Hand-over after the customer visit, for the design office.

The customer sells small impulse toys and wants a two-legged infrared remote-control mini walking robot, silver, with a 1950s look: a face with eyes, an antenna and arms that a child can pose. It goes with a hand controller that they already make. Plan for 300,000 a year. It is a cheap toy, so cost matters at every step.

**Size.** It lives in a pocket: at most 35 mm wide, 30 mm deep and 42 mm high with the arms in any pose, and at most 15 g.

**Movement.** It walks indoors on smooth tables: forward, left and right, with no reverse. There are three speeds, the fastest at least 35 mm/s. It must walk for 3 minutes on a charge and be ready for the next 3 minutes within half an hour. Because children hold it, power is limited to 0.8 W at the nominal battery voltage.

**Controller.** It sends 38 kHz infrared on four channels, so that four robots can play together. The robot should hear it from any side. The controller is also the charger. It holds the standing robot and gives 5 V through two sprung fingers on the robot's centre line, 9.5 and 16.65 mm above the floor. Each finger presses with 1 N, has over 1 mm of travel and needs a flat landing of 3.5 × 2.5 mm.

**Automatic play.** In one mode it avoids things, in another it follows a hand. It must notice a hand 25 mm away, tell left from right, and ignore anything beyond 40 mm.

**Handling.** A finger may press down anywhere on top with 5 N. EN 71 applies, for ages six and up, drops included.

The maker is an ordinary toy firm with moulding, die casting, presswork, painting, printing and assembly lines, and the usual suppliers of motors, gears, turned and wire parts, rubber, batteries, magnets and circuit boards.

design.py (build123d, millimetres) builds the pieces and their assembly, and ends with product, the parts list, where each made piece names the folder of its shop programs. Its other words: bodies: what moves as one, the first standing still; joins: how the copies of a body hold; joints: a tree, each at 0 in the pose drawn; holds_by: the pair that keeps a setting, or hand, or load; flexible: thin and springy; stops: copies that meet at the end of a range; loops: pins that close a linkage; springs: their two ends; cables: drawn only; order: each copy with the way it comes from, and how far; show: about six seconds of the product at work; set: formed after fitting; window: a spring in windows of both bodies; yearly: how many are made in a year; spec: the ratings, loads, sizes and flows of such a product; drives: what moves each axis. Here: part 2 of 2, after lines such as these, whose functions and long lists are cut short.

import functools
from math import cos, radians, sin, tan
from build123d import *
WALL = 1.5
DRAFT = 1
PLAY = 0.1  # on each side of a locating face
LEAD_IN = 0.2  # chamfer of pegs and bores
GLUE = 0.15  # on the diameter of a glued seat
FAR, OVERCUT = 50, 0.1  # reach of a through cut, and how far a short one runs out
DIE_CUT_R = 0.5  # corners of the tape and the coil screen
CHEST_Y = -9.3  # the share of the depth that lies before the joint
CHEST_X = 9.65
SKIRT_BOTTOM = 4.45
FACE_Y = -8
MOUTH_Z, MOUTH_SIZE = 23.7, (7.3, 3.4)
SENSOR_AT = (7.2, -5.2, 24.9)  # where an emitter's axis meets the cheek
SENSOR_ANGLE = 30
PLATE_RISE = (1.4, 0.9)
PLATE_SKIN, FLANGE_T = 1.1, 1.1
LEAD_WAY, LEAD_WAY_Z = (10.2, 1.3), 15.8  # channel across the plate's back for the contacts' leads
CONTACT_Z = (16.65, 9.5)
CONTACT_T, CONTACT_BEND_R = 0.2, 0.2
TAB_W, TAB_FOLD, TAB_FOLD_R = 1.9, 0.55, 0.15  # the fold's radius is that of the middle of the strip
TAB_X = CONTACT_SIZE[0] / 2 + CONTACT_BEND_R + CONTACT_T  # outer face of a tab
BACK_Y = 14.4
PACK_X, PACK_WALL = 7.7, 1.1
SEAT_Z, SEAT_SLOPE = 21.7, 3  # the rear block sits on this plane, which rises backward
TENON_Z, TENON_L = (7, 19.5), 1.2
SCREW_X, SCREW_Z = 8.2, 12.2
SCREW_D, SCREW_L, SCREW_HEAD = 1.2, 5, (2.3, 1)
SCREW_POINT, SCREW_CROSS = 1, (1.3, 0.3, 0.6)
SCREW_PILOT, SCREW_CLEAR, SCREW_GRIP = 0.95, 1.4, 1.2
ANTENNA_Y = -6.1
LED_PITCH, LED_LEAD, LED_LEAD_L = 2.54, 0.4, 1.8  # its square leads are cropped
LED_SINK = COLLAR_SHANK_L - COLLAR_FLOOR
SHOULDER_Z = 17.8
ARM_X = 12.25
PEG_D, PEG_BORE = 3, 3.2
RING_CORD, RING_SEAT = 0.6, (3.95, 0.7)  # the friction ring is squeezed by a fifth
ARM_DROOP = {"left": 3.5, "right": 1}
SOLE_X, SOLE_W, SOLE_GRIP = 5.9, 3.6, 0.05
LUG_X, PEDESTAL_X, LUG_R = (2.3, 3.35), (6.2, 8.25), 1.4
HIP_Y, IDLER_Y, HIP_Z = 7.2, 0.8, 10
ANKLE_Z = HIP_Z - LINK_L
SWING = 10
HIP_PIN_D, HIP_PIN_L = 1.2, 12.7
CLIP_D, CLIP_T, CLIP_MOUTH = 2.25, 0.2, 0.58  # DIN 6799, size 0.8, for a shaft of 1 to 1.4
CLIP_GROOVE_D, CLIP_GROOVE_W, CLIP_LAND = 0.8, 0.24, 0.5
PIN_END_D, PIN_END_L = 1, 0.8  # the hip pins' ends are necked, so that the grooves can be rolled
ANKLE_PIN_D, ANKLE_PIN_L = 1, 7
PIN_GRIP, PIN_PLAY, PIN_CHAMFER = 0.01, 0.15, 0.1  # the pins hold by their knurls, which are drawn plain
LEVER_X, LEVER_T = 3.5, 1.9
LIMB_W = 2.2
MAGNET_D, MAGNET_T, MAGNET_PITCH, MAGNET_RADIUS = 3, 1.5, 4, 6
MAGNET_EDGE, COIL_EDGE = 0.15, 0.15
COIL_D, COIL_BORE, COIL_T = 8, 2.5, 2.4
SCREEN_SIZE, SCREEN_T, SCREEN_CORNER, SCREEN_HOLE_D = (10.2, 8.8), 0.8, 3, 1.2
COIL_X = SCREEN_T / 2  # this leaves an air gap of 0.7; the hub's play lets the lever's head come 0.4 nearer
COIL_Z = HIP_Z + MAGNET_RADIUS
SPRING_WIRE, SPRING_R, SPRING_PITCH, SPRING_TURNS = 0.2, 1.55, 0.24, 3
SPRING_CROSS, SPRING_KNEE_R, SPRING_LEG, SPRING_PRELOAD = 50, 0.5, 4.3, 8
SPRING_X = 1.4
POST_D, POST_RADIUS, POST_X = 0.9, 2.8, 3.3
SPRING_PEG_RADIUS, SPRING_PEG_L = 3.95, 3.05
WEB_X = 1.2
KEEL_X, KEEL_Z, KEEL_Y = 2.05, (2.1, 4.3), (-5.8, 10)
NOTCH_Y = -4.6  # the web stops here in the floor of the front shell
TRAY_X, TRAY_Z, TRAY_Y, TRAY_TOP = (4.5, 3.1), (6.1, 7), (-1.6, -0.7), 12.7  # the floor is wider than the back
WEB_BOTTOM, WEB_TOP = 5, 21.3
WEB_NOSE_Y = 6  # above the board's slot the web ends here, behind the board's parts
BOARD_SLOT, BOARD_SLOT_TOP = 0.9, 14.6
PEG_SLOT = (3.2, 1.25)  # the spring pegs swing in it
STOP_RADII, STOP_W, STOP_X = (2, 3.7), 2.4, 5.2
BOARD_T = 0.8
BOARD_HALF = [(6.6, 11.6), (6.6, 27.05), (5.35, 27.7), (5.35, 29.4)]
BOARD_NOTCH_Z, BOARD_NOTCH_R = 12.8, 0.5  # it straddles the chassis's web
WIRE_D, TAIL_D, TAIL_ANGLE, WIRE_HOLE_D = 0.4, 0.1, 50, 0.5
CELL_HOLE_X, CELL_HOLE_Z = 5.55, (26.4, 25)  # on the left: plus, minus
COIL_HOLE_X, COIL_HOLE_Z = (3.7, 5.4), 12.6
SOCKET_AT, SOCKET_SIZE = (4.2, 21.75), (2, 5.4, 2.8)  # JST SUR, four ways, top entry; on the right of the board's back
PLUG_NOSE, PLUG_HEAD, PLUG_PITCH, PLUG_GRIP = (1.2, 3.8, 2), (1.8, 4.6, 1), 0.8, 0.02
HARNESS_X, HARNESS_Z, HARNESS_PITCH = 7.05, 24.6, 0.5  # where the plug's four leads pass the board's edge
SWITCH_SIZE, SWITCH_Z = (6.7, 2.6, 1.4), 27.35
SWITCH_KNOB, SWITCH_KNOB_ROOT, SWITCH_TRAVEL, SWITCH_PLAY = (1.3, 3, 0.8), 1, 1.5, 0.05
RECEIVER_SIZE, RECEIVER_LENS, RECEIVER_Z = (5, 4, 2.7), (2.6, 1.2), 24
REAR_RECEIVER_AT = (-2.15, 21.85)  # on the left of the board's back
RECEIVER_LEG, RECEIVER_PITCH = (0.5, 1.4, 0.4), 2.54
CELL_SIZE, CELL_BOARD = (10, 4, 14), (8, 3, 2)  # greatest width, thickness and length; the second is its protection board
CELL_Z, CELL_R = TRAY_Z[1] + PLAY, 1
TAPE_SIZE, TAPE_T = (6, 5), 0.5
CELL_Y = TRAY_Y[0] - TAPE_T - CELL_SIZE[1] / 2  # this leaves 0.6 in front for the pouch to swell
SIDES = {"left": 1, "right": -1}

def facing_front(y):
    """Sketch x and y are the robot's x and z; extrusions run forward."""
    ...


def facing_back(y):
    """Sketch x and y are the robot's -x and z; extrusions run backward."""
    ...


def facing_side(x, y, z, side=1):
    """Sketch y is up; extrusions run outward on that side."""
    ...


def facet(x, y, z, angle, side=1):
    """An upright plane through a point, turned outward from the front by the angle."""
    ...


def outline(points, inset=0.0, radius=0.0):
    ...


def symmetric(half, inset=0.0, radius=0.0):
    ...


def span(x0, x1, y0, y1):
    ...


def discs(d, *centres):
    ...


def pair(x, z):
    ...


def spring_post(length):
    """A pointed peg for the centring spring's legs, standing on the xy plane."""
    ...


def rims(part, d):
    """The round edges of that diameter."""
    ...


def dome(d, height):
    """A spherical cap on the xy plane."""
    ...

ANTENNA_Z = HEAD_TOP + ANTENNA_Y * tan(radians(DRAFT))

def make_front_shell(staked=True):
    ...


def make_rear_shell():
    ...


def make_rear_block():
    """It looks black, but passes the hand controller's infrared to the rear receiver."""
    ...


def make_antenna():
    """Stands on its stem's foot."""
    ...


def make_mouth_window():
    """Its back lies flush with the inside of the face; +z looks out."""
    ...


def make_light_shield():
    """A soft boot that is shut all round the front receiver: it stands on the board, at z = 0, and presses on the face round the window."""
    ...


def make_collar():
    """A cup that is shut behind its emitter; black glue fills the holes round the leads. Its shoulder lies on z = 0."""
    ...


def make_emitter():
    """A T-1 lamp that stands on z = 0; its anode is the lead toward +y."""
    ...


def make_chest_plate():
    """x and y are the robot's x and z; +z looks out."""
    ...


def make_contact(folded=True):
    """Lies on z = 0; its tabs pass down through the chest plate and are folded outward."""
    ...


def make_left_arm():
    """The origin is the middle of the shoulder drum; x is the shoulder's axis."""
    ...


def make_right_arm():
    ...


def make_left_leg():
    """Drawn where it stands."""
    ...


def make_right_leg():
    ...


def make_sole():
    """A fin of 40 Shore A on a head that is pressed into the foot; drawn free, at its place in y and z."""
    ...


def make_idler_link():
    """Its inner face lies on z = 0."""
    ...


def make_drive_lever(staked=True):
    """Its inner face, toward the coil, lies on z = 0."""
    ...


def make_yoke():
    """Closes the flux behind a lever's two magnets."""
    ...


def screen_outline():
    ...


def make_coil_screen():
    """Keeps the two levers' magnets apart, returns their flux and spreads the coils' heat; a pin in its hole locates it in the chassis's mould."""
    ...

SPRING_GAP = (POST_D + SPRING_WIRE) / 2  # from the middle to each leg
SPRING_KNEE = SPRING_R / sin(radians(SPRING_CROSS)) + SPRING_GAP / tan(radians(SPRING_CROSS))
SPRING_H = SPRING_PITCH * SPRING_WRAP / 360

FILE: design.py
@functools.cache
def make_centring_spring():
    """Its legs cross and grip a post and a peg; either way of the lever winds it tighter."""
    s, c = sin(radians(SPRING_CROSS)), cos(radians(SPRING_CROSS))
    with BuildPart() as spring:
        with BuildSketch(Plane.XZ):
            with Locations((SPRING_R, SPRING_H / 2)):
                SlotCenterToCenter(SPRING_H, SPRING_WIRE + 0.02, rotation=90)
        revolve(axis=Axis.Z)
        for way, z in ((1, SPRING_H), (-1, 0)):
            tip = Vector(way * SPRING_GAP, -SPRING_LEG, z)
            with BuildLine() as leg:
                FilletPolyline(tip, (way * SPRING_GAP, -SPRING_KNEE, z), (-way * SPRING_R * c, -SPRING_R * s, z), radius=SPRING_KNEE_R)
            sweep(Plane(tip, z_dir=(0, 1, 0)) * discs(SPRING_WIRE), leg.wire())
    return spring.part


CLIP_GROOVES = (CLIP_LAND, HIP_PIN_L - CLIP_LAND - CLIP_GROOVE_W)  # where each begins along the pin
CLIP_X = HIP_PIN_L / 2 - CLIP_LAND - CLIP_T


def hip_pin_section():
    end = PIN_END_D / 2
    half = [(0, 0), (end - PIN_CHAMFER, 0), (end, PIN_CHAMFER), (end, PIN_END_L), (HIP_PIN_D / 2, PIN_END_L + LEAD_IN)]
    return [*half, *[(r, HIP_PIN_L - z) for r, z in reversed(half)]]


@functools.cache
def make_hip_pin():
    """Knurled in the middle, where the chassis holds it, and grooved for a clip at each end."""
    with BuildPart() as pin:
        with BuildSketch(Plane.XZ):
            add(outline(hip_pin_section()))
            add([span(CLIP_GROOVE_D / 2, HIP_PIN_D, z, z + CLIP_GROOVE_W) for z in CLIP_GROOVES], mode=Mode.SUBTRACT)
        revolve(axis=Axis.Z)
    return pin.part


def make_hip_clip():
    """Its mouth looks toward +y."""
    with BuildPart() as clip:
        with BuildSketch():
            Circle(CLIP_D / 2)
            Circle(CLIP_GROOVE_D / 2, mode=Mode.SUBTRACT)
            add(symmetric([(CLIP_MOUTH / 2, 0), (CLIP_MOUTH / 2, CLIP_GROOVE_D / 2), (CLIP_MOUTH, CLIP_D / 2)]), mode=Mode.SUBTRACT)
            with PolarLocations(HIP_PIN_D / 3, 2, start_angle=210, angular_range=240):
                Circle(CLIP_MOUTH / 2, mode=Mode.SUBTRACT)
        extrude(amount=CLIP_T)
    return clip.part


def ankle_pin_section():
    half = [(0, 0), (ANKLE_PIN_D / 2 - PIN_CHAMFER, 0), (ANKLE_PIN_D / 2, PIN_CHAMFER)]
    return [*half, *[(r, ANKLE_PIN_L - z) for r, z in reversed(half)]]


@functools.cache
def make_ankle_pin():
    """Knurled at the end that goes in last."""
    with BuildPart() as pin:
        revolve(Plane.XZ * outline(ankle_pin_section()), Axis.Z)
    return pin.part


# ---------------------------------------------------------------- chassis

def stop_rib(way):
    """The lever's limb lies against it at the end of its swing."""
    face = [(HIP_Y + way * (LIMB_W / 2 / cos(radians(SWING)) + r * tan(radians(SWING))), HIP_Z - r) for r in STOP_RADII]
    back = face[1][0] + way * STOP_W
    return outline([*face, (back, face[1][1]), (back, face[0][1])][::way])


@functools.cache
def make_chassis():
    """Moulded round the rim of the coil screen. Drawn where it stands; symmetric about x = 0."""
    rear = BACK_Y - PACK_WALL - TENON_L - PLAY
    web = [(KEEL_Y[0], KEEL_Z[0]), (KEEL_Y[1], KEEL_Z[0]), (KEEL_Y[1], WEB_BOTTOM), (rear, WEB_BOTTOM), (rear, TENON_Z[1]),
           (rear + TENON_Z[1] - WEB_TOP, WEB_TOP), (WEB_NOSE_Y, WEB_TOP), (WEB_NOSE_Y, BOARD_SLOT_TOP),
           (TRAY_Y[0], BOARD_SLOT_TOP), (TRAY_Y[0], TRAY_Z[1]), (KEEL_Y[0], TRAY_Z[1])]
    with BuildPart() as chassis:
        extrude(Plane.YZ * outline(web), WEB_X)
        extrude(Plane.YZ * span(rear, rear + TENON_L, *TENON_Z), WEB_X)
        chamfer(chassis.faces().sort_by(Axis.Y)[-1].edges().filter_by(lambda edge: edge.center().X > PLAY), 2 * LEAD_IN)
        extrude(Plane.YZ * span(*KEEL_Y, *KEEL_Z), KEEL_X)
        # tray for the cell
        extrude(Plane.YZ * span(KEEL_Y[0], TRAY_Y[0], *TRAY_Z), TRAY_X[0], taper=DRAFT / 2)
        extrude(Plane.YZ * span(*TRAY_Y, TRAY_Z[0], TRAY_TOP), TRAY_X[1])
        # room of the screen, window for the coil, post for the spring, and the stops
        extrude(facing_side(0, HIP_Y, COIL_Z) * screen_outline(), SCREEN_T / 2, mode=Mode.SUBTRACT)
        extrude(facing_side(0, HIP_Y, COIL_Z) * discs(COIL_D + GLUE), WEB_X, mode=Mode.SUBTRACT)
        add(facing_side(0, HIP_Y, HIP_Z - POST_RADIUS) * spring_post(POST_X))
        for way in (1, -1):
            extrude(Plane.YZ * stop_rib(way), STOP_X, taper=DRAFT / 2)
        # slot for the board, with a lead-in; slots for the front shell's floor and the spring pegs; holes for the hip pins
        extrude(facing_back(BOARD_T / 2) * board_outline(), BOARD_SLOT / 2, both=True, mode=Mode.SUBTRACT)
        with BuildSketch(Plane.YZ):
            with Locations((BOARD_T / 2, BOARD_SLOT_TOP)):
                add(symmetric([(BOARD_SLOT / 2, -LEAD_IN), (BOARD_SLOT / 2 + LEAD_IN, 0)]))
            add(span(KEEL_Y[0], NOTCH_Y, SKIRT_BOTTOM + PLAY, TRAY_Z[0]))
            with Locations((HIP_Y, HIP_Z - SPRING_PEG_RADIUS)):
                SlotOverall(*PEG_SLOT)
            add(discs(HIP_PIN_D - PIN_GRIP, (HIP_Y, HIP_Z), (IDLER_Y, HIP_Z)))
        extrude(amount=WEB_X, mode=Mode.SUBTRACT)
        chamfer(rims(chassis, HIP_PIN_D - PIN_GRIP).group_by(Axis.X)[-1], LEAD_IN)
        mirror(about=Plane.YZ)
    return chassis.part


# ---------------------------------------------------------------- electrics

def board_outline():
    with BuildSketch() as sketch:
        add(symmetric(BOARD_HALF))
        add(symmetric([(WEB_X + PLAY, 0), (WEB_X + PLAY, BOARD_NOTCH_Z)], radius=BOARD_NOTCH_R), mode=Mode.SUBTRACT)
    return sketch.sketch


@functools.cache
def make_board():
    """Its x and y are the robot's -x and z; its top side looks backward."""
    holes = [*[(-CELL_HOLE_X, z) for z in CELL_HOLE_Z], *[at for x in COIL_HOLE_X for at in pair(x, COIL_HOLE_Z)]]
    with BuildPart() as board:
        extrude(board_outline(), BOARD_T)
        extrude(discs(WIRE_HOLE_D, *holes), BOARD_T, mode=Mode.SUBTRACT)
    return board.part


def make_socket():
    with BuildPart() as socket:
        Box(*SOCKET_SIZE, align=(Align.CENTER, Align.CENTER, Align.MIN))
        with Locations((0, 0, SOCKET_SIZE[2])):
            Box(PLUG_NOSE[0] - PLUG_GRIP, PLUG_NOSE[1] - PLUG_GRIP, PLUG_NOSE[2], align=(Align.CENTER, Align.CENTER, Align.MAX), mode=Mode.SUBTRACT)
    return socket.part


def make_plug():
    """Its shoulder lies on z = 0; its key and contacts are left out."""
    with BuildPart() as plug:
        Box(*PLUG_NOSE, align=(Align.CENTER, Align.CENTER, Align.MAX))
        chamfer(plug.faces().sort_by(Axis.Z)[0].edges(), LEAD_IN)
        Box(*PLUG_HEAD, align=(Align.CENTER, Align.CENTER, Align.MIN))
    return plug.part


@functools.cache
def make_tape():
    with BuildPart() as tape:
        with BuildSketch():
            RectangleRounded(*TAPE_SIZE, DIE_CUT_R)
        extrude(amount=TAPE_T)
    return tape.part


def make_cell():
    """Pouch cell 401012, standing on z = 0 with its protection board on top."""
    width, thickness, length = CELL_SIZE
    with BuildPart() as cell:
        with BuildSketch():
            RectangleRounded(width, thickness, CELL_R)
        extrude(amount=length - CELL_BOARD[2])
        with BuildSketch(Plane.XY.offset(length)):
            RectangleRounded(*CELL_BOARD[:2], CELL_R / 2)
        extrude(amount=-CELL_BOARD[2])
    return cell.part


def make_receiver():
    """Surface-mount receiver module; its lens looks along +z."""
    with BuildPart() as receiver:
        Box(*RECEIVER_SIZE, align=(Align.CENTER, Align.CENTER, Align.MIN))
        with Locations((0, 0, RECEIVER_SIZE[2])):
            add(dome(*RECEIVER_LENS))
        with GridLocations(RECEIVER_PITCH, RECEIVER_SIZE[1] + RECEIVER_LEG[1], 2, 2):
            Box(*RECEIVER_LEG, align=(Align.CENTER, Align.CENTER, Align.MIN))
    return receiver.part


def make_switch_body():
    with BuildPart() as body:
        Box(*SWITCH_SIZE, align=(Align.CENTER, Align.CENTER, Align.MIN))
        with Locations((0, SWITCH_SIZE[1] / 2, SWITCH_SIZE[2] / 2)):
            Box(SWITCH_KNOB[0] + SWITCH_TRAVEL, 2 * SWITCH_KNOB_ROOT, SWITCH_KNOB[2] + 2 * SWITCH_PLAY, mode=Mode.SUBTRACT)
    return body.part


def make_switch_knob():
    width, length, thickness = SWITCH_KNOB
    with BuildPart() as knob:
        with Locations((0, SWITCH_SIZE[1] / 2 - SWITCH_KNOB_ROOT + SWITCH_PLAY, SWITCH_SIZE[2] / 2)):
            Box(width, length + SWITCH_KNOB_ROOT - SWITCH_PLAY, thickness, align=(Align.CENTER, Align.MIN, Align.CENTER))
    return knob.part


def make_coil():
    with BuildPart() as coil:
        extrude(discs(COIL_D), COIL_T)
        extrude(discs(COIL_BORE), COIL_T, mode=Mode.SUBTRACT)
        fillet(coil.edges().filter_by(GeomType.CIRCLE), COIL_EDGE)
    return coil.part


def make_magnet():
    with BuildPart() as magnet:
        extrude(discs(MAGNET_D), MAGNET_T)
        chamfer(magnet.edges().filter_by(GeomType.CIRCLE), MAGNET_EDGE)
    return magnet.part


def make_friction_ring():
    """O-ring 3 x 0.6."""
    with BuildPart() as ring:
        Torus((PEG_D + RING_CORD) / 2, RING_CORD / 2)
    return ring.part


def make_screw():
    with BuildPart() as screw:
        head, height = SCREW_HEAD
        shank = [(0, -SCREW_L), (SCREW_D / 12, -SCREW_L), (SCREW_D / 2, SCREW_POINT - SCREW_L), (SCREW_D / 2, 0)]
        revolve(Plane.XZ * outline([*shank, (head / 2, 0), (head / 2, height / 2), (head / 3, height), (0, height)]), Axis.Z)
        with BuildSketch(Plane.XY.offset(height)):
            for turn in (0, 90):
                Rectangle(*SCREW_CROSS[:2], rotation=turn)
        extrude(amount=-SCREW_CROSS[2], mode=Mode.SUBTRACT)
    return screw.part


# ---------------------------------------------------------------- assembly

def on_side(x, y, z):
    """The same place on the left and on the right."""
    return [Location(facing_side(x, y, z, side)) for side in SIDES.values()]


def at_sensors(ahead):
    return [Location(facet(*SENSOR_AT, SENSOR_ANGLE, side).offset(ahead)) for side in SIDES.values()]


def at_shoulder(name):
    return Location((SIDES[name] * ARM_X, 0, SHOULDER_Z), (ARM_DROOP[name], 0, 0))


if __name__ == "__main__":
    collar, emitter, contact, sole = make_collar(), make_emitter(), make_contact(), make_sole()
    lever, idler, spring, coil, magnet = make_drive_lever(), make_idler_link(), make_centring_spring(), make_coil(), make_magnet()
    yoke, hip_pin, ankle_pin, screw = make_yoke(), make_hip_pin(), make_ankle_pin(), make_screw()
    ring, clip, receiver = make_friction_ring(), make_hip_clip(), make_receiver()
    board_back = Location(facing_back(BOARD_T))
    at_switch, at_receiver = board_back * Pos(0, SWITCH_Z), Location(facing_front(0)) * Pos(0, RECEIVER_Z)
    assembly = Compound(children=[
        Location() * make_front_shell(),  # Front shell-1
        Location() * make_rear_shell(),  # Rear shell-1
        Location() * make_rear_block(),  # Rear block-1
        Location((0, ANTENNA_Y, ANTENNA_Z)) * make_antenna(),  # Antenna-1
        Location(facing_front(FACE_Y + WALL)) * Pos(0, MOUTH_Z) * make_mouth_window(),  # Mouth window-1
        at_receiver * make_light_shield(),  # Light shield-1
        *[place * collar for place in at_sensors(0)],  # Sensor collar
        *[place * emitter for place in at_sensors(-LED_SINK)],  # Infrared emitter
        Location(facing_front(CHEST_Y + WALL)) * make_chest_plate(),  # Chest plate-1
        *[Location(facing_front(CHEST_Y - rise)) * Pos(0, z) * contact for rise, z in zip(PLATE_RISE, CONTACT_Z)],  # Charging contact
        at_shoulder("left") * make_left_arm(),  # Left arm-1
        at_shoulder("right") * make_right_arm(),  # Right arm-1
        *[place * ring for place in on_side(CHEST_X - WALL + RING_CORD / 2, 0, SHOULDER_Z)],  # Friction ring
        Location() * make_chassis(),  # Chassis-1
        Location(facing_side(-SCREEN_T / 2, HIP_Y, COIL_Z)) * make_coil_screen(),  # Coil screen-1
        *[Location(facing_side(-HIP_PIN_L / 2, y, HIP_Z)) * hip_pin for y in (HIP_Y, IDLER_Y)],  # Hip pin
        *[Location(facing_side(CLIP_X, y, HIP_Z, side)) * clip for side in SIDES.values() for y in (HIP_Y, IDLER_Y)],  # Hip clip
        *[place * coil for place in on_side(COIL_X, HIP_Y, COIL_Z)],  # Leg coil
        *[place * lever for place in on_side(LEVER_X, HIP_Y, HIP_Z)],  # Drive lever
        *[place * Pos(*at) * magnet for place in on_side(LEVER_X, HIP_Y, HIP_Z) for at in pair(MAGNET_PITCH / 2, MAGNET_RADIUS)],  # Magnet
        *[place * yoke for place in on_side(LEVER_X + MAGNET_T, HIP_Y, HIP_Z)],  # Magnet yoke
        *[place * spring for place in on_side(SPRING_X, HIP_Y, HIP_Z)],  # Centring spring
        *[place * idler for place in on_side(LEVER_X, IDLER_Y, HIP_Z)],  # Idler link
        Location() * make_left_leg(),  # Left leg-1
        Location() * make_right_leg(),  # Right leg-1
        *[Location(facing_side(LUG_X[0], y, ANKLE_Z, side)) * ankle_pin for side in SIDES.values() for y in (HIP_Y, IDLER_Y)],  # Ankle pin
        *[Location((side * SOLE_X, 0, 0)) * sole for side in SIDES.values()],  # Sole
        Location(facing_back(0)) * make_board(),  # Main board-1
        at_receiver * receiver,  # Infrared receiver-1
        board_back * Pos(*REAR_RECEIVER_AT) * Rot(0, 0, 90) * receiver,  # Infrared receiver-2
        board_back * Pos(*SOCKET_AT) * make_socket(),  # Lead socket-1
        board_back * Pos(*SOCKET_AT, SOCKET_SIZE[2]) * make_plug(),  # Lead plug-1
        at_switch * make_switch_body(),  # Power switch body-1
        at_switch * Pos(-SWITCH_TRAVEL / 2, 0) * make_switch_knob(),  # Power switch knob-1
        Location(facing_front(TRAY_Y[0])) * Pos(0, TRAY_TOP - TAPE_SIZE[1] / 2) * make_tape(),  # Foam tape-1
        Location((0, CELL_Y, CELL_Z)) * make_cell(),  # Cell-1
        *[Location(facing_back(SCREW_GRIP)) * Pos(*at) * screw for at in pair(SCREW_X, SCREW_Z)],  # Shell screw
    ])


# ---------------------------------------------------------------- product

def moulded(folder, material, finish, **more):
    return {"folder": folder, "material": material, "finish": finish, **more}


def aim(side, length=1.0):
    """The way that an emitter looks."""
    return [side * length * sin(radians(SENSOR_ANGLE)), -length * cos(radians(SENSOR_ANGLE)), 0]


def wire(d, finish, *points):
    return {"d": d, "finish": finish, "through": [["body", list(at), list(way)] for at, way in points]}


def cell_lead(k, finish):
    """From the left end of the protection board, up in front of the main board; k is 0 for plus."""
    y, z, wide = CELL_Y + 0.6 * k, CELL_Z + CELL_SIZE[2] - CELL_BOARD[2] + 0.7, 6.7 - 0.6 * k
    return wire(WIRE_D, finish,
                ((CELL_BOARD[0] / 2, y, z), ACROSS),
                ((wide, y + 1.6, z + 1), (0.4, 1, 1)),
                ((wide, -1.4, CELL_HOLE_Z[k] - 2), UP),
                ((CELL_HOLE_X, BOARD_T / 2, CELL_HOLE_Z[k]), BACK))


def to_plug(k):
    """Past the board's right edge, and in a loop to way k of the plug, counted from the top."""
    x, y = -SOCKET_AT[0], BOARD_T + SOCKET_SIZE[2] + PLUG_HEAD[2]
    edge_z, way_z = HARNESS_Z + k * HARNESS_PITCH, SOCKET_AT[1] + (1.5 - k) * PLUG_PITCH
    top = edge_z + 1.3
    return [((-HARNESS_X, BOARD_T / 2, edge_z), BACK),
            ((-5.7, 2.1, edge_z + 0.4), (1, 0.65, 0.3)),
            ((x, y, top), BACK),
            ((x, y + (top - way_z) / 2, (top + way_z) / 2), DOWN),
            ((x, y, way_z), FRONT)]


def contact_lead(k, finish):
    """Out by the chest plate's channel and up the right side of the cell; the lower lead first climbs the plate's pocket."""
    x, y, z = -(TAB_X + TAB_FOLD / 2), CHEST_Y - PLATE_RISE[k] + PLATE_SKIN + CONTACT_T, CONTACT_Z[k]
    inside_y, level = CHEST_Y + WALL, LEAD_WAY_Z + (0.5 - k) * HARNESS_PITCH
    climb = [((-2.2, inside_y + 0.3, z + 1.9), UP), ((-2.4, inside_y, LEAD_WAY_Z - 2.1), (-0.1, -0.1, 1))] if k else []
    return wire(WIRE_D, finish,
                ((x, y, z), BACK),
                *climb,
                ((-4.4, inside_y + 0.8, level), (-1, 0.8, 0)),
                ((-5.5 - 0.5 * k, CELL_Y - 0.5, level + 0.3), (-0.2, 1, 0.4)),
                ((-6 - 0.6 * k, -2.2 - 0.4 * k, 20), (-0.2, 0.2, 1)),
                ((-HARNESS_X, -1 - 0.5 * k, HARNESS_Z - 1.5), UP),
                *to_plug(k))


def led_stub(side, way):
    """The joint on an emitter's upper (1) or lower (-1) lead."""
    x, y, _ = aim(side, -(LED_SINK + LED_LEAD_L - LED_LEAD))
    return side * SENSOR_AT[0] + x, SENSOR_AT[1] + y, SENSOR_AT[2] + way * LED_PITCH / 2


def emitter_lead(k, way, finish):
    return wire(WIRE_D, finish, (led_stub(-1, way), (-0.5, 0.7, 0.6 * (1 - way))), *to_plug(k))


def emitter_link(way, finish):
    """Over the light shield, from lead to lead. The right emitter lies turned over, so each anode meets the other's cathode."""
    y, top, rise = -2.1 - 0.35 * way, RECEIVER_Z + 3.2, 0.9 - 0.7 * way
    right = [(led_stub(-1, way), (1, 0.2 - 0.2 * way, rise)), ((-4.5, y, top - 0.9 + 0.3 * way), (1, 0, 1.2 - 0.7 * way)), ((-2.3, y, top), ACROSS)]
    left = [((-at[0], *at[1:]), (along[0], -along[1], -along[2])) for at, along in reversed(right)]
    return wire(WIRE_D, finish, *right, *left)


def coil_tail(side, k):
    """It sags in a slack bow, under the lever's head."""
    s, c = sin(radians(TAIL_ANGLE)), cos(radians(TAIL_ANGLE))
    x, hole = COIL_X + COIL_T * (0.5 + 0.35 * k), COIL_HOLE_X[k]
    return wire(TAIL_D, "copper",
                ((side * x, HIP_Y - COIL_D / 2 * c, COIL_Z - COIL_D / 2 * s), (0, -c, -s)),
                ((side * (x + hole) / 2, 2.4 + 0.3 * k, COIL_HOLE_Z - 0.8), (side, -0.6, 0)),
                ((side * hole, BOARD_T + 0.4, COIL_HOLE_Z), FRONT),
                ((side * hole, BOARD_T / 2, COIL_HOLE_Z), FRONT))


def spring_tip(side, way):
    return [side * (SPRING_X + (SPRING_H if way > 0 else 0)), HIP_Y + side * way * SPRING_GAP, HIP_Z - SPRING_LEG]


def put(copies, way=None, travel=FAR):
    step = {"put": [copies] if isinstance(copies, str) else copies}
    return {**step, "from": way, "travel": travel} if way else step


def leg_groups(name, n, side):
    inward = [-side, 0, 0]
    return [
        {"group": f"{name} lever", "steps": [
            put(f"Drive lever-{n}"),
            put(f"Magnet yoke-{n}", [side, 0, 0], 5),
            put([f"Magnet-{2 * n - 1}", f"Magnet-{2 * n}"], inward, 5),
            put(f"Centring spring-{n}", inward, 5)]},
        {"group": f"{name} leg", "steps": [put(f"{name.title()} leg-1"), put(f"Sole-{n}", inward, 7)]}]


def leg_steps(name, n, side):
    """Each link goes on its pin by itself and is clipped; the leg's forks then take both."""
    outward = [side, 0, 0]
    return [put(f"@{name} lever", outward, 10),
            put(f"Idler link-{n}", outward, 10),
            put([f"Hip clip-{2 * n - 1}", f"Hip clip-{2 * n}"], DOWN, 2.5),
            put(f"@{name} leg", DOWN, 8),
            put([f"Ankle pin-{2 * n - 1}", f"Ankle pin-{2 * n}"], outward, 9)]


def stride(left, right):
    return {"move": {"left hip": left * SWING, "right hip": right * SWING}, "seconds": 0.25}


UP, DOWN, FRONT, BACK, ACROSS = [0, 0, 1], [0, 0, -1], [0, -1, 0], [0, 1, 0], [1, 0, 0]
LEGS = [(name, n, side) for n, (name, side) in enumerate(SIDES.items(), 1)]
SILVER, RED = "#a3a9bb paint", "#d0202c plastic"
SWITCH = "slide switch SPDT, surface mount, 6.7 x 2.6, 1.5 mm travel, side lever 3, 0.3 A"

product = {
    "name": "Infrared remote-control mini walking robot toy, retro silver",
    "yearly": 300000,
    "pieces": {
        "Front shell": moulded("front_shell", "ABS", SILVER, set=True),
        "Rear shell": moulded("rear_shell", "ABS", SILVER),
        "Rear block": moulded("rear_block", "PC", "#303034 plastic"),  # dyed to pass infrared only
        "Antenna": moulded("antenna", "ABS", SILVER),
        "Mouth window": moulded("mouth_window", "PC", "#161616 plastic"),  # dyed to pass infrared only
        "Light shield": moulded("light_shield", "silicone", "black rubber"),
        "Sensor collar": moulded("sensor_collar", "PA6", "black plastic"),  # too thin for ABS
        "Chest plate": moulded("chest_plate", "ABS", "#fb8a2c plastic"),
        "Left arm": moulded("left_arm", "ABS", SILVER),
        "Right arm": moulded("right_arm", "ABS", SILVER),
        "Left leg": moulded("left_leg", "ABS", RED),
        "Right leg": moulded("right_leg", "ABS", RED),
        "Chassis": moulded("chassis", "PBT-GF30", "black plastic"),  # it carries the coils, which run warm
        "Drive lever": moulded("drive_lever", "PA6", "black plastic", set=True),
        "Idler link": moulded("idler_link", "PA6", "black plastic"),
        "Charging contact": {"folder": "charging_contact", "material": "brass C260", "finish": "nickel", "set": True},
        "Magnet yoke": {"folder": "magnet_yoke", "material": "steel DC01", "finish": "zinc steel"},
        "Coil screen": {"folder": "coil_screen", "material": "steel DC01", "finish": "zinc steel"},
        "Centring spring": {"folder": "centring_spring", "material": "phosphor bronze", "finish": "phosphor bronze", "flexible": True},
        "Hip pin": {"folder": "hip_pin", "material": "stainless steel 316", "finish": "stainless steel"},  # hard drawn, and all but non-magnetic
        "Ankle pin": {"folder": "ankle_pin", "material": "stainless steel 316", "finish": "stainless steel"},
        "Sole": moulded("sole", "silicone", "dark grey rubber"),
        "Foam tape": {"folder": "foam_tape", "material": "foam", "finish": "white foam"},
        "Main board": {"folder": "main_board", "material": "FR4", "finish": "green"},
        "Infrared emitter": {"bought": "infrared LED 3 mm, flangeless, 940 nm, 20 mA, smoked lens", "material": "epoxy", "finish": "#4a4a52 plastic", "grams": 0.1},
        "Infrared receiver": {"bought": "infrared receiver module IRM-H638T, 38 kHz, 2.7 to 5.5 V",
                              "material": "epoxy", "finish": "black plastic", "grams": 0.13},
        "Leg coil": {"bought": "voice coil, self-bonded copper, 8 x 2.5 x 2.4, 720 turns, 40 ohm, 3.7 V 0.35 W",
                     "material": "copper", "finish": "copper", "grams": 0.6},
        "Magnet": {"bought": "MAGNET 3x1.5"},  # neodymium N48; a jig loads every lever alike, the two with opposite poles
        "Cell": {"bought": "lithium polymer pouch cell 401012, 3.7 V, 0.04 Ah, 10 C, with protection board and leads",
                 "material": "foil pouch, lithium polymer", "finish": "silver foil", "grams": 1.2},
        "Power switch body": {"bought": SWITCH, "material": "zinc steel", "finish": "zinc steel", "grams": 0.08},
        "Power switch knob": {"bought": SWITCH, "material": "pom", "finish": "black plastic", "grams": 0.01},
        "Lead socket": {"bought": "socket JST BM04B-SURS-TF, 4 ways, 0.8 mm pitch, 0.5 A", "material": "PA6", "finish": "ivory plastic", "grams": 0.04},
        "Lead plug": {"bought": "plug JST 04SUR-32S, keyed, 4 ways, 0.5 A, with four leads", "material": "PA6", "finish": "ivory plastic", "grams": 0.02},
        "Hip clip": {"bought": "retaining clip DIN 6799 0.8", "material": "spring steel", "finish": "blackened steel", "grams": 0.003, "flexible": True},
        "Friction ring": {"bought": "ORING 3x0.6"},
        "Shell screw": {"bought": "TAPPING 1.2x5"},
    },
    "bodies": {
        "body": ["Chassis-1"],
        **{f"{name} lever": [f"Drive lever-{n}", f"Magnet yoke-{n}", f"Magnet-{2 * n - 1}", f"Magnet-{2 * n}"] for name, n, _ in LEGS},
        **{f"{name} idler": [f"Idler link-{n}"] for name, n, _ in LEGS},
        **{f"{name} foot": [f"{name.title()} leg-1", f"Sole-{n}", f"Ankle pin-{2 * n - 1}", f"Ankle pin-{2 * n}"] for name, n, _ in LEGS},
        **{f"{name} arm": [f"{name.title()} arm-1", f"Friction ring-{n}"] for name, n, _ in LEGS},
        "switch knob": ["Power switch knob-1"],
    },
    "joins": [
        ["Antenna-1", "Front shell-1", "glue"],
        ["Mouth window-1", "Front shell-1", "glue"],
        ["Light shield-1", "Infrared receiver-1", "press"],
        ["Front shell-1", "Chest plate-1", "stake"],
        ["Power switch body-1", "Main board-1", "solder"],
        ["Lead socket-1", "Main board-1", "solder"],
        ["Lead plug-1", "Lead socket-1", "press"],
        ["Main board-1", "Chassis-1", "glue"],
        ["Chassis-1", "Coil screen-1", "overmould"],
        ["Foam tape-1", "Chassis-1", "glue"],
        ["Cell-1", "Foam tape-1", "glue"],
        *[join for name, n, _ in LEGS for join in (
            [f"Charging contact-{n}", "Chest plate-1", "stake"],  # its two tabs are folded over
            [f"Sensor collar-{n}", "Front shell-1", "glue"],
            [f"Infrared emitter-{n}", f"Sensor collar-{n}", "glue"],
            [f"Infrared receiver-{n}", "Main board-1", "solder"],
            [f"Hip pin-{n}", "Chassis-1", "press"],
            *[[f"Hip clip-{k}", f"Hip pin-{n}", "clamp"] for k in (n, n + 2)],
            [f"Leg coil-{n}", "Coil screen-1", "glue"],
            [f"Drive lever-{n}", f"Magnet yoke-{n}", "stake"],  # before the magnets go in
            [f"Sole-{n}", f"{name.title()} leg-1", "press"],
            *[[f"Magnet-{k}", f"Drive lever-{n}", "glue"] for k in (2 * n - 1, 2 * n)],
            *[[f"Ankle pin-{k}", f"{name.title()} leg-1", "press"] for k in (2 * n - 1, 2 * n)])],
    ],
    "joints": [
        *[joint for name, n, side in LEGS for joint in (
            {"name": f"{name} hip", "type": "hinge", "on": "body", "moves": f"{name} lever",
             "at": [side * LEVER_X, HIP_Y, HIP_Z], "axis": ACROSS, "range": [-SWING, SWING]},
            {"name": f"{name} ankle", "type": "hinge", "on": f"{name} lever", "moves": f"{name} foot",
             "at": [side * (LEVER_X + 1), HIP_Y, ANKLE_Z], "axis": ACROSS},
            {"name": f"{name} idler hip", "type": "hinge", "on": "body", "moves": f"{name} idler",
             "at": [side * LEVER_X, IDLER_Y, HIP_Z], "axis": ACROSS},
            {"name": f"{name} shoulder", "type": "hinge", "on": "body", "moves": f"{name} arm",
             "at": [side * (CHEST_X - WALL / 2), 0, SHOULDER_Z], "axis": ACROSS, "holds_by": [f"Friction ring-{n}", "Rear shell-1"]})],
        {"name": "power switch", "type": "slide", "on": "body", "moves": "switch knob",
         "at": [0, BOARD_T + SWITCH_SIZE[2] / 2, SWITCH_Z], "axis": ACROSS, "range": [-SWITCH_TRAVEL, 0]},
    ],
    "loops": [{"between": [f"{name} foot", f"{name} idler"], "at": [side * (LEVER_X + 1), IDLER_Y, ANKLE_Z], "axis": ACROSS}
              for name, _, side in LEGS],
    "stops": [{"joint": f"{name} hip", "at": end, "between": [f"Drive lever-{n}", "Chassis-1"]} for name, n, _ in LEGS for end in (-SWING, SWING)],
    # Cold, a coil gives 0.34 N mm in the middle of the stroke and 0.27 at its ends, in pulses of 20 ms each way; warm and at 3.55 V, 0.29 and 0.23.
    # At the end of a forward stroke it meets 0.13 from the foot, 0.07 from the spring and 0.05 through the screen; the weight helps with 0.07.
    "drives": [{"joint": f"{name} hip", "by": [f"Leg coil-{n}", f"Magnet-{2 * n - 1}"], "rated": 0.00023, "peak": 0.0003, "speed": 400}
               for name, n, _ in LEGS],
    "springs": [{"copy": f"Centring spring-{n}", "from": ["body", spring_tip(side, 1)], "to": [f"{name} lever", spring_tip(side, -1)], "window": True}
                for name, n, side in LEGS],
    # Rails: VBAT, the cell, 3.7 V and 0.26 A at most; VCC, the same behind the power switch;
    #        CHARGE, 5 V from the hand controller, through the chest contacts, the plug and D3 to the charger U5: 42 mA, ending at 4.2 V.
    # Left coil: U2, 92 mA, its two tails. Right coil: U3, likewise. No wire crosses a joint.
    # Emitters: back to back, between two pins of U1, through R1 and the plug, 0.4 mA; the way of the current picks the side.
    #           The width of their 38 kHz pulses is set at the final test, for a reach of 30 mm.
    # Receivers, on the board, each to a pin of U1: U4 behind the mouth, U6 under the rear block.
    "cables": [
        cell_lead(0, "red pvc"),
        cell_lead(1, "black pvc"),
        contact_lead(0, "orange pvc"),
        contact_lead(1, "black pvc"),
        emitter_lead(2, -1, "white pvc"),
        emitter_lead(3, 1, "blue pvc"),
        emitter_link(-1, "white pvc"),
        emitter_link(1, "blue pvc"),
        *[coil_tail(side, k) for side in SIDES.values() for k in (0, 1)],
    ],

    # All soldering is done in the open: the coils' tails before the levers go on, the cell's leads at the board's top corner,
    # and the plug's leads to contacts and emitters in the empty front shell. The pivots are greased. Neither has a step of its own
    "order": [
        {"group": "chest", "steps": [put("Chest plate-1"), put(["Charging contact-1", "Charging contact-2"], FRONT, 5)]},
        *[{"group": f"{name} sensor", "steps": [put(f"Sensor collar-{n}"), put(f"Infrared emitter-{n}", aim(side), 6)]} for name, n, side in LEGS],
        {"group": "board", "steps": [
            put("Main board-1"),
            put("Infrared receiver-1", FRONT, 5),
            put(["Infrared receiver-2", "Lead socket-1"], BACK, 5),
            put(["Power switch body-1", "Power switch knob-1"], BACK, 5),
            put("Light shield-1", FRONT, 6)]},
        *[group for leg in LEGS for group in leg_groups(*leg)],
        *[{"group": f"{name} arm", "steps": [put(f"{name.title()} arm-1"), put(f"Friction ring-{n}", [-side, 0, 0], 4)]} for name, n, side in LEGS],
        {"group": "works", "steps": [
            put("Coil screen-1"),
            put("Chassis-1", DOWN, 12),  # moulded round the screen
            put(["Hip pin-1", "Hip pin-2"], ACROSS, 12),
            *[put(f"Leg coil-{n}", [side, 0, 0], 10) for _, n, side in LEGS],
            put("@board", UP, 12),
            *[step for leg in LEGS for step in leg_steps(*leg)],
            put("Foam tape-1", FRONT, 8),
            put("Cell-1", FRONT, 8)]},
        put("Front shell-1"),
        put("@chest", BACK, 15),
        put("Antenna-1", UP, 4),
        put("Mouth window-1", BACK, 12),
        *[put(f"@{name} sensor", aim(side), 7) for name, _, side in LEGS],
        put("@works", BACK, 12),
        put("Lead plug-1", BACK, 5),
        *[put(f"@{name} arm", BACK, 25) for name in SIDES],
        put("Rear block-1", [0, 1, tan(radians(SEAT_SLOPE))], 16),
        put("Rear shell-1", BACK, 18),
        put(["Shell screw-1", "Shell screw-2"], BACK, 20),
    ],
    "show": [
        {"move": {"left shoulder": -60, "right shoulder": -25}, "seconds": 0.8},
        *[stride(way, -way) for way in (1, -1) * 4],  # straight ahead
        *[stride(way, 0) for way in (1, -1) * 2],  # to the right
        *[stride(0, way) for way in (1, -1) * 2],  # to the left
        stride(0, 0),
        {"move": {"left shoulder": 0, "right shoulder": 0}, "seconds": 0.7},
    ],
    "spec": {"size": [29.6, 25.3, 37.4], "grams": 13, "volts": 3.7, "watts": 0.8, "run_hours": 0.05},
}
